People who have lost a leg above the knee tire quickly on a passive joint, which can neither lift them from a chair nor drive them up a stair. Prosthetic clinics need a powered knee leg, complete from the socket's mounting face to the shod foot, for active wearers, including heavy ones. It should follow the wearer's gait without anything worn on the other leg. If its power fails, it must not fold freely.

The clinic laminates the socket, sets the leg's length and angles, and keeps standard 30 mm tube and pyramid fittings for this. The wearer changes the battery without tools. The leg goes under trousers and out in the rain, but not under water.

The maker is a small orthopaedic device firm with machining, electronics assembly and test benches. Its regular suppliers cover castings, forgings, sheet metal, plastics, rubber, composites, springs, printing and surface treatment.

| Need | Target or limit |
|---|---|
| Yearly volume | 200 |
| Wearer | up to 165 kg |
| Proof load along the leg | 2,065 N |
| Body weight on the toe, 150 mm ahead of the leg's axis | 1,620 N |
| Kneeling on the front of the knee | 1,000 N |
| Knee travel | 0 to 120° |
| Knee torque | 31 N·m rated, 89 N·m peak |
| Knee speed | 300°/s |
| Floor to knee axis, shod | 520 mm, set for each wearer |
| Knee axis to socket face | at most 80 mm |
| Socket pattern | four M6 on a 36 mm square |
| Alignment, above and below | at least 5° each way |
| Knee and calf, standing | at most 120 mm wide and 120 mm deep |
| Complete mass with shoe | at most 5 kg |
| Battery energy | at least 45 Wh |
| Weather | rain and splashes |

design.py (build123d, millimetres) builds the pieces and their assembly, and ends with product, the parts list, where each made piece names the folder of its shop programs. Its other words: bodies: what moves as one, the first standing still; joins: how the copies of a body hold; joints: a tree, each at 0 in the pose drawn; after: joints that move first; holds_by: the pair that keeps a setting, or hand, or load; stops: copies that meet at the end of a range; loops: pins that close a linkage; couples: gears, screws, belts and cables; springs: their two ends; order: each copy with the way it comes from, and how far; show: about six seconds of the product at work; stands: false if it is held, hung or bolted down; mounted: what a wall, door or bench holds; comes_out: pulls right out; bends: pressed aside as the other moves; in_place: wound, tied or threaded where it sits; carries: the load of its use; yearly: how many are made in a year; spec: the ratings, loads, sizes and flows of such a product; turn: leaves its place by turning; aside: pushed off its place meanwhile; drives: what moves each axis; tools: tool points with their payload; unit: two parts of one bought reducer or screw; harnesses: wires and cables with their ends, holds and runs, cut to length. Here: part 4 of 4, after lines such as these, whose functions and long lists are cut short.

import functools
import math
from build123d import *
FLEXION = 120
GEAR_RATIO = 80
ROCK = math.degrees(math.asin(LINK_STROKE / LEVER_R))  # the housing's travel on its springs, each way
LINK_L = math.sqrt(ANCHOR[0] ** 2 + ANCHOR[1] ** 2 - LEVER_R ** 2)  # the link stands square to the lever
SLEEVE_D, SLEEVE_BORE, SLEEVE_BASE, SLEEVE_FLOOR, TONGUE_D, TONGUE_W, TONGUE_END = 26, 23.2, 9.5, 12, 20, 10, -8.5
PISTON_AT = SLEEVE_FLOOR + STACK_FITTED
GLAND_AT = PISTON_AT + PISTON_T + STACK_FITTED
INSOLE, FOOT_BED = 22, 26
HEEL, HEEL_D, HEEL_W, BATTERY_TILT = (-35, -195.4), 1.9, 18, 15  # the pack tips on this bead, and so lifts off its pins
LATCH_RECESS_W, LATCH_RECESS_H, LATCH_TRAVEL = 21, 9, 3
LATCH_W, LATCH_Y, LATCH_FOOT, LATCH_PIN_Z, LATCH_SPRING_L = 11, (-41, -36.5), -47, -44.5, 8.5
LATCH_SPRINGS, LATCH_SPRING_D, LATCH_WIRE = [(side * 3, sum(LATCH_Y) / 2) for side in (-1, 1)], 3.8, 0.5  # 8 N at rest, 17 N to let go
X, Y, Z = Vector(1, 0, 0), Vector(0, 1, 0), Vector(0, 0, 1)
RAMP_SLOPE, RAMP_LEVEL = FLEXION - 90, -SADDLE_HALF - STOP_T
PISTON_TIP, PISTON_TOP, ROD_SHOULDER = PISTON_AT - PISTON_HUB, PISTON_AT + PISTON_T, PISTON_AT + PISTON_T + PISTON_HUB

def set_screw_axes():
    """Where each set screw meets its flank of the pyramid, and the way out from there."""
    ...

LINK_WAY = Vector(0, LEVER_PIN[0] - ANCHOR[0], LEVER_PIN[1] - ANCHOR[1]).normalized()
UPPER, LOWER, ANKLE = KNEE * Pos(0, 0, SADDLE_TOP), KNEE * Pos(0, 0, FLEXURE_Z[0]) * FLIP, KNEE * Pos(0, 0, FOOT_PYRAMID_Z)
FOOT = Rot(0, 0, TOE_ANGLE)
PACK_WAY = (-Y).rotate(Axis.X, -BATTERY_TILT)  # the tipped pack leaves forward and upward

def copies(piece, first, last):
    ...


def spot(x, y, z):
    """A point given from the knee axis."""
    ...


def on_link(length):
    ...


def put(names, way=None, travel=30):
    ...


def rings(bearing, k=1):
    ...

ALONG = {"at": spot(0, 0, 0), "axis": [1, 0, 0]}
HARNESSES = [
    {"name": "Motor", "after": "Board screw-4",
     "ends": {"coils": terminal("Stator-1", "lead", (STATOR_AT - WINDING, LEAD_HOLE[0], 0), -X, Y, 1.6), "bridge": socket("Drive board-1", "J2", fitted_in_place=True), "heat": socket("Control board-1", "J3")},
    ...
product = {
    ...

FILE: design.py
    "joins": [
        ["Inner spacer-1", "Motor housing-1", "glue"],  # retaining compound, which also seals under it
        # Drum and cheeks are warmed to 90 C, and slide over outer rings that are wet with retaining compound
        ["Cheek bearing outer-1", "Motor cheek-1", "press"], *[[ring, "Output drum-1", "press"] for ring in copies("Thin bearing outer", 1, 2)],
        ["Hub bearing inner-1", "Output drum-1", "press"], ["Hub bearing outer-1", "Hub cheek-1", "press"], ["Lip seal-1", "Output drum-1", "press"],
        ["Tail bearing inner-1", "Rotor shaft-1", "press"], ["Nose bearing inner-1", "Rotor shaft-1", "press"], ["Nose bearing outer-1", "End plate-1", "press"],
        ["Stator-1", "Motor housing-1", "glue"], ["Rotor-1", "Rotor shaft-1", "glue"], ["Cable bush-1", "Motor housing-1", "press"],  # the rubber bush is pushed in by hand
        *[[f"Magnet cup-{k}", seat, "glue"] for k, seat in enumerate(("Rotor shaft-1", "Lever-1", "Output drum-1"), 1)],
        *[[f"Magnet-{k}", f"Magnet cup-{k}", "glue"] for k in (1, 2, 3)], ["Drum wiper-1", "Motor cheek-1", "glue"], ["Shield seal-1", "Front frame-1", "glue"], ["Pack cushion-1", "Battery case-1", "glue"],
        *[[gauge, "Flexure-1", "glue"] for gauge in copies("Strain gauge", 1, 4)], *[[pipe, "Battery lid-1", "glue"] for pipe in copies("Light pipe", 1, 5)],
        ["Dowel-1", "Motor housing-1", "press"], *[[dowel, "Front frame-1", "press"] for dowel in copies("Dowel", 2, 3) + copies("Cheek dowel", 1, 4) + copies("Pack pin", 1, 2)],
        ["Link pin-1", "Lever-1", "press"], ["Rod bush-1", "Link rod-1", "press"], ["Anchor bush-1", "Link sleeve-1", "press"],
        ["Blanking plug-1", "Front frame-1", "glue"], ["Cap disc-1", "Motor cap-1", "glue"], ["Cap disc-2", "Hub cap-1", "glue"],
        ["Front pad-1", "Front frame-1", "glue"], ["Sound membrane-1", "Rear cover-1", "glue"],  # pad and cap discs sit on sealing tape and peel off for service
        ["Stop pad-1", "Front frame-1", "glue"], ["Stop pad-2", "Rear frame-1", "glue"], ["Shin boot-1", "Pyramid-2", "press"], ["Floor bung-1", "Rear frame-1", "press"],
        ["Battery case-1", "Battery lid-1", "glue"], ["Cell foam-1", "Battery case-1", "glue"], ["Cell pack-1", "Cell foam-1", "glue"], ["Blade socket-1", "Battery case-1", "glue"],
        ["Gauge overlay-1", "Battery lid-1", "glue"], ["Latch pin-1", "Battery lid-1", "glue"], ["Catch plate-1", "Latch-1", "glue"], ["Cell guard-1", "Cell pack-1", "glue"],
        ["Pylon-1", "Tube adapter-1", "glue"], ["Tube clamp-1", "Pylon-1", "clamp"], ["Thermal pad-1", "Front frame-1", "glue"],  # the pad clings by its own tack
        *[[mount, "Motor cheek-1", "glue"] for mount in copies("Tie mount", 1, 3)],
    ],
    "joints": [
        {"name": "knee", "type": "hinge", "on": "thigh", "moves": "housing", **ALONG, "range": [0, FLEXION]},
        {"name": "rotor", "type": "hinge", "on": "housing", "moves": "rotor", **ALONG},
        {"name": "series spring", "type": "hinge", "on": "housing", "moves": "shin", **ALONG, "range": [-ROCK, ROCK], "after": {"knee": 60}},
        {"name": "link swing", "type": "hinge", "on": "shin", "moves": "sleeve", "at": on_link(0), "axis": [1, 0, 0]},
        {"name": "link stroke", "type": "slide", "on": "sleeve", "moves": "rod", "at": on_link(GLAND_AT), "axis": list(LINK_WAY)},
        {"name": "battery", "type": "turn-slide", "on": "shin", "moves": "battery", "at": spot(0, *HEEL), "axis": list(PACK_WAY), "about": [1, 0, 0], "range": {"turn": [0, BATTERY_TILT], "slide": [0, 50]},
         "comes_out": True, "after": {"latch": LATCH_TRAVEL, "battery.turn": BATTERY_TILT}, "holds_by": ["Catch plate-1", "Front frame-1"]},
        {"name": "latch", "type": "slide", "on": "battery", "moves": "latch", "at": spot(0, sum(LATCH_Y) / 2, LATCH_PIN_Z), "axis": [0, 0, -1], "range": [0, LATCH_TRAVEL]},
    ],
    "loops": [{"between": ["rod", "housing"], "at": on_link(LINK_L), "axis": [1, 0, 0]}],
    "couples": [{"follows": "rotor", "drive": "knee", "ratio": GEAR_RATIO, "between": ["Wave generator-1", "Flexspline-1"], "unit": True}],
    "stops": [{"joint": "knee", "at": 0, "between": ["Output drum-1", "Stop pad-1"]}, {"joint": "knee", "at": FLEXION, "between": ["Output drum-1", "Stop pad-2"]},
              {"joint": "series spring", "at": -ROCK, "between": ["Link collar-1", "Link sleeve-1"]}, {"joint": "series spring", "at": ROCK, "between": ["Link collar-1", "Link gland-1"]},
              {"joint": "latch", "at": 0, "between": ["Latch-1", "Latch pin-1"]}, {"joint": "latch", "at": LATCH_TRAVEL, "between": ["Latch-1", "Battery lid-1"]}],
    "bends": [["Drum wiper-1", "Output drum-1"], ["Shield seal-1", "Output drum-1"]],
    "springs": [{"copy": "Disc spring stack-1", "from": ["sleeve", on_link(SLEEVE_FLOOR)], "to": ["rod", on_link(PISTON_AT)]},
                {"copy": "Disc spring stack-2", "from": ["sleeve", on_link(GLAND_AT)], "to": ["rod", on_link(PISTON_TOP)]},
                *[{"copy": f"Latch spring-{k}", "from": ["battery", spot(*p, LATCH_FOOT - LATCH_SPRING_L)], "to": ["latch", spot(*p, LATCH_FOOT)]} for k, p in enumerate(LATCH_SPRINGS, 1)]],
    "drives": [{"joint": "knee", "by": ["Stator-1", "Rotor-1"], "rated": 31, "peak": 89, "speed": 300, "brake": False}],  # 80:1 at 70%
    "tools": [{"on": "Shoe sole-1", "at": [0, 0, 0], "payload_kg": 0}],
    "harnesses": HARNESSES,
    "order": [
        {"group": "end plate", "steps": [put("End plate-1"), put(rings("Nose"), -X), put("Bearing retainer-1", -X), put(copies("Retainer screw", 1, 4), -X)]},
        {"group": "rotor", "steps": [put("Rotor shaft-1"), put("Rotor-1", X, 45), put(rings("Tail"), -X), put("@end plate", X),  # pressed on by the inner ring
                                     put("Wave generator-1", X), put("Shaft washer-1", X), put("Shaft screw-1", X), put("Magnet cup-1", -X), put("Magnet-1", -X)]},
        {"group": "rod", "steps": [put("Link rod-1"), put("Rod bush-1", X), put("Link gland-1", -LINK_WAY, 50), put("Disc spring stack-2", -LINK_WAY, 40), put("Link collar-1", -LINK_WAY, 35)]},
        {"group": "link", "steps": [put("Link sleeve-1"), put("Anchor bush-1", X), put("Disc spring stack-1", LINK_WAY, 65), put("@rod", LINK_WAY, 65)]},
        {"group": "actuator", "steps": [
            put("Motor housing-1"), put("Dowel-1", -X), put("Cable bush-1", -X), put("Stator-1", X, 35), put("Wave washer-1", X, 40), put("@rotor", X, 45),
            put(copies("End plate screw", 1, 16), X), put("Circular spline-1", X),
            put(copies("Spline screw", 1, 16), X), put("Flexspline-1", X), put(rings("Thin", 2), -X, 40),
            put(rings("Thin", 1), -X), put("Inner spacer-1", -X), put("Output drum-1", X, 60), put(copies("Flexspline screw", 1, 8), X), put("Lip seal-1", -X),
            put(rings("Cheek"), -X), put("Lever-1", -X), put(copies("Lever screw", 1, 4), -X), put("Magnet cup-2", -X), put("Magnet-2", -X), put("Encoder board-1", -X),
            put(copies("Sensor screw", 1, 2), -X), put(rings("Hub"), X), put("Cup shim-1", X), put("Magnet cup-3", X), put("Magnet-3", X), put("Motor cheek-1", -X, 45), put("Hub cheek-1", X),
            {"put": ["@link"], "path": [[0, 2.1, -8.8], [0, 5, -8.7], [0, 0, -25]]}, put("Link pin-1", -X), put("Torque board-1", -X), put(copies("Sensor screw", 5, 6), -X), put("Encoder board-2", X),
            put(copies("Sensor screw", 3, 4), X), put(copies("Tie mount", 1, 2), -X), put("Tie mount-3", Y)]},
        {"group": "latch", "steps": [put("Latch-1"), put("Catch plate-1", -Y)]},
        {"group": "battery lid", "steps": [put("Battery lid-1"), put(copies("Latch spring", 1, 2), Z), put("@latch", Z), put("Latch pin-1", Y), put(copies("Light pipe", 1, 5), -Y), put("Gauge board-1", Y),
                                           put(copies("Gauge screw", 1, 4), Y), put("Gauge overlay-1", -Y)]},
        {"group": "battery", "steps": [put("Battery case-1"), put("Pack cushion-1", Y), put("Blade socket-1", Y), put("Cell foam-1", -Y), put("Cell pack-1", -Y), put("Cell guard-1", -Y), put("@battery lid", -Y)]},
        {"group": "contact unit", "steps": [put("Flexure-1"), put(copies("Strain gauge", 1, 2), -Y), put(copies("Strain gauge", 3, 4), Y), put("Load board-1", Z), put(copies("Sensor screw", 9, 10), Z), put("Pyramid-2", -Z), put(copies("Pyramid screw", 5, 8), -Z)]},
        {"group": "pylon", "steps": [put("Tube adapter-1"), put("Pylon-1", -Z), put("Tube clamp-1", -Z), put("Pinch screw-1", X)]},
        {"group": "rear frame", "steps": [put("Rear frame-1"), put("Stop pad-2", Z.rotate(Axis.X, -RAMP_SLOPE)), put("Brake resistor-1", -Y), put("Resistor screw-1", -Y)]},
        {"group": "rear cover", "steps": [put("Rear cover-1"), put("Sound membrane-1", -Y)]},
        {"group": "leg", "steps": [
            put("Front frame-1"), put(copies("Dowel", 2, 3) + copies("Cheek dowel", 1, 4), Y), put("Blanking plug-1", -Y), put("Stop pad-1", Z), put("Keypad board-1", -Y), put(copies("Sensor screw", 7, 8), -Y),
            put("Key-1", -Y), put("Front pad-1", -Y), put(copies("Pack pin", 1, 2), -Z), put("Shield seal-1", Y, 50), put("Blade plug-1", Y), put(copies("Contact screw", 1, 2), Y), put("Thermal pad-1", Y),
            put("@actuator", Y, 70), put(copies("Cheek screw", 1, 5), Y), put("Anchor screw-1", -X, 35), put("Drum wiper-1", Y, 45), put("Drive board-1", Y), put("Board screw-5", Y), put(copies("Standoff", 1, 4), Y),
            put("Control board-1", Y), put(copies("Board screw", 1, 4), Y),
            put("@rear frame", Y, 50), put(copies("Frame screw", 1, 6), Y, 55), put("Floor bung-1", -Z), put("@contact unit", -Z), put(copies("Flexure screw", 1, 4), -Z), put("Shin boot-1", -Z),
            put("Cover gasket-1", Y), put("@rear cover", Y), put(copies("Cover screw", 1, 4), Y), put("Motor cap-1", -X), put(copies("Cap screw", 1, 2), -X), put("Cap disc-1", -X),
            put("Hub cap-1", X), put(copies("Cap screw", 3, 4), X), put("Cap disc-2", X), put("Pyramid-1", Z), put(copies("Pyramid screw", 1, 4), Z),
            put("Socket adapter-1", Z), put("@pylon", -Z), put(["Foot adapter-1", "Carbon foot-1", "Foot shell-1"], -Z),
            *[put(f"Alignment screw-{4 * j + k + 1}", (place * Pos(way)).position - place.position, 15)
              for j, place in enumerate((UPPER, LOWER, ANKLE)) for k, (_, way) in enumerate(set_screw_axes())],
            {"put": ["Shoe sole-1", "Shoe upper-1", "Shoe lace-1"], "in_place": "tied"}]},  # the shoe is pulled over the foot shell, then laced
        put("@leg"),  # the pack is stood on its heel and swung in; its latch ducks under the frame
        {**put("@battery", PACK_WAY, 50), "turn": {"at": spot(0, *HEEL), "axis": [1, 0, 0], "angle": BATTERY_TILT}, "aside": {copy: [0, 0, -LATCH_TRAVEL] for copy in ("Latch-1", "Catch plate-1")}},
    ],
    "show": [{"move": {"knee": 15}, "seconds": 0.4}, {"move": {"knee": 4}, "seconds": 0.4}, {"move": {"knee": 65}, "seconds": 0.5}, {"move": {"knee": 0}, "seconds": 0.5},
             {"move": {"knee": 15}, "seconds": 0.4}, {"move": {"knee": 4}, "seconds": 0.4}, {"move": {"knee": 65}, "seconds": 0.5}, {"move": {"knee": 0}, "seconds": 0.5},
             {"move": {"knee": FLEXION}, "seconds": 1.3}, {"move": {"knee": 0}, "seconds": 1.3}],
    "stands": False,
    "mounted": ["Socket adapter-1"],  # bolted to the wearer's socket
    "carries": [{"on": ["Foot adapter-1"], "newtons": 2065, "way": [0, 0, 1]}],
    "spec": {"grams": 4540, "volts": 44.4, "mates": [["Socket adapter-1", "holes 36"]],
             "loads": [{"joint": "knee", "newton_metres": 89}, {"on": "Carbon foot-1", "newtons": 1620, "way": [0, 0, 1], "at": list((FOOT * Pos(0, -70, FOOT_BED)).position)}]},
}
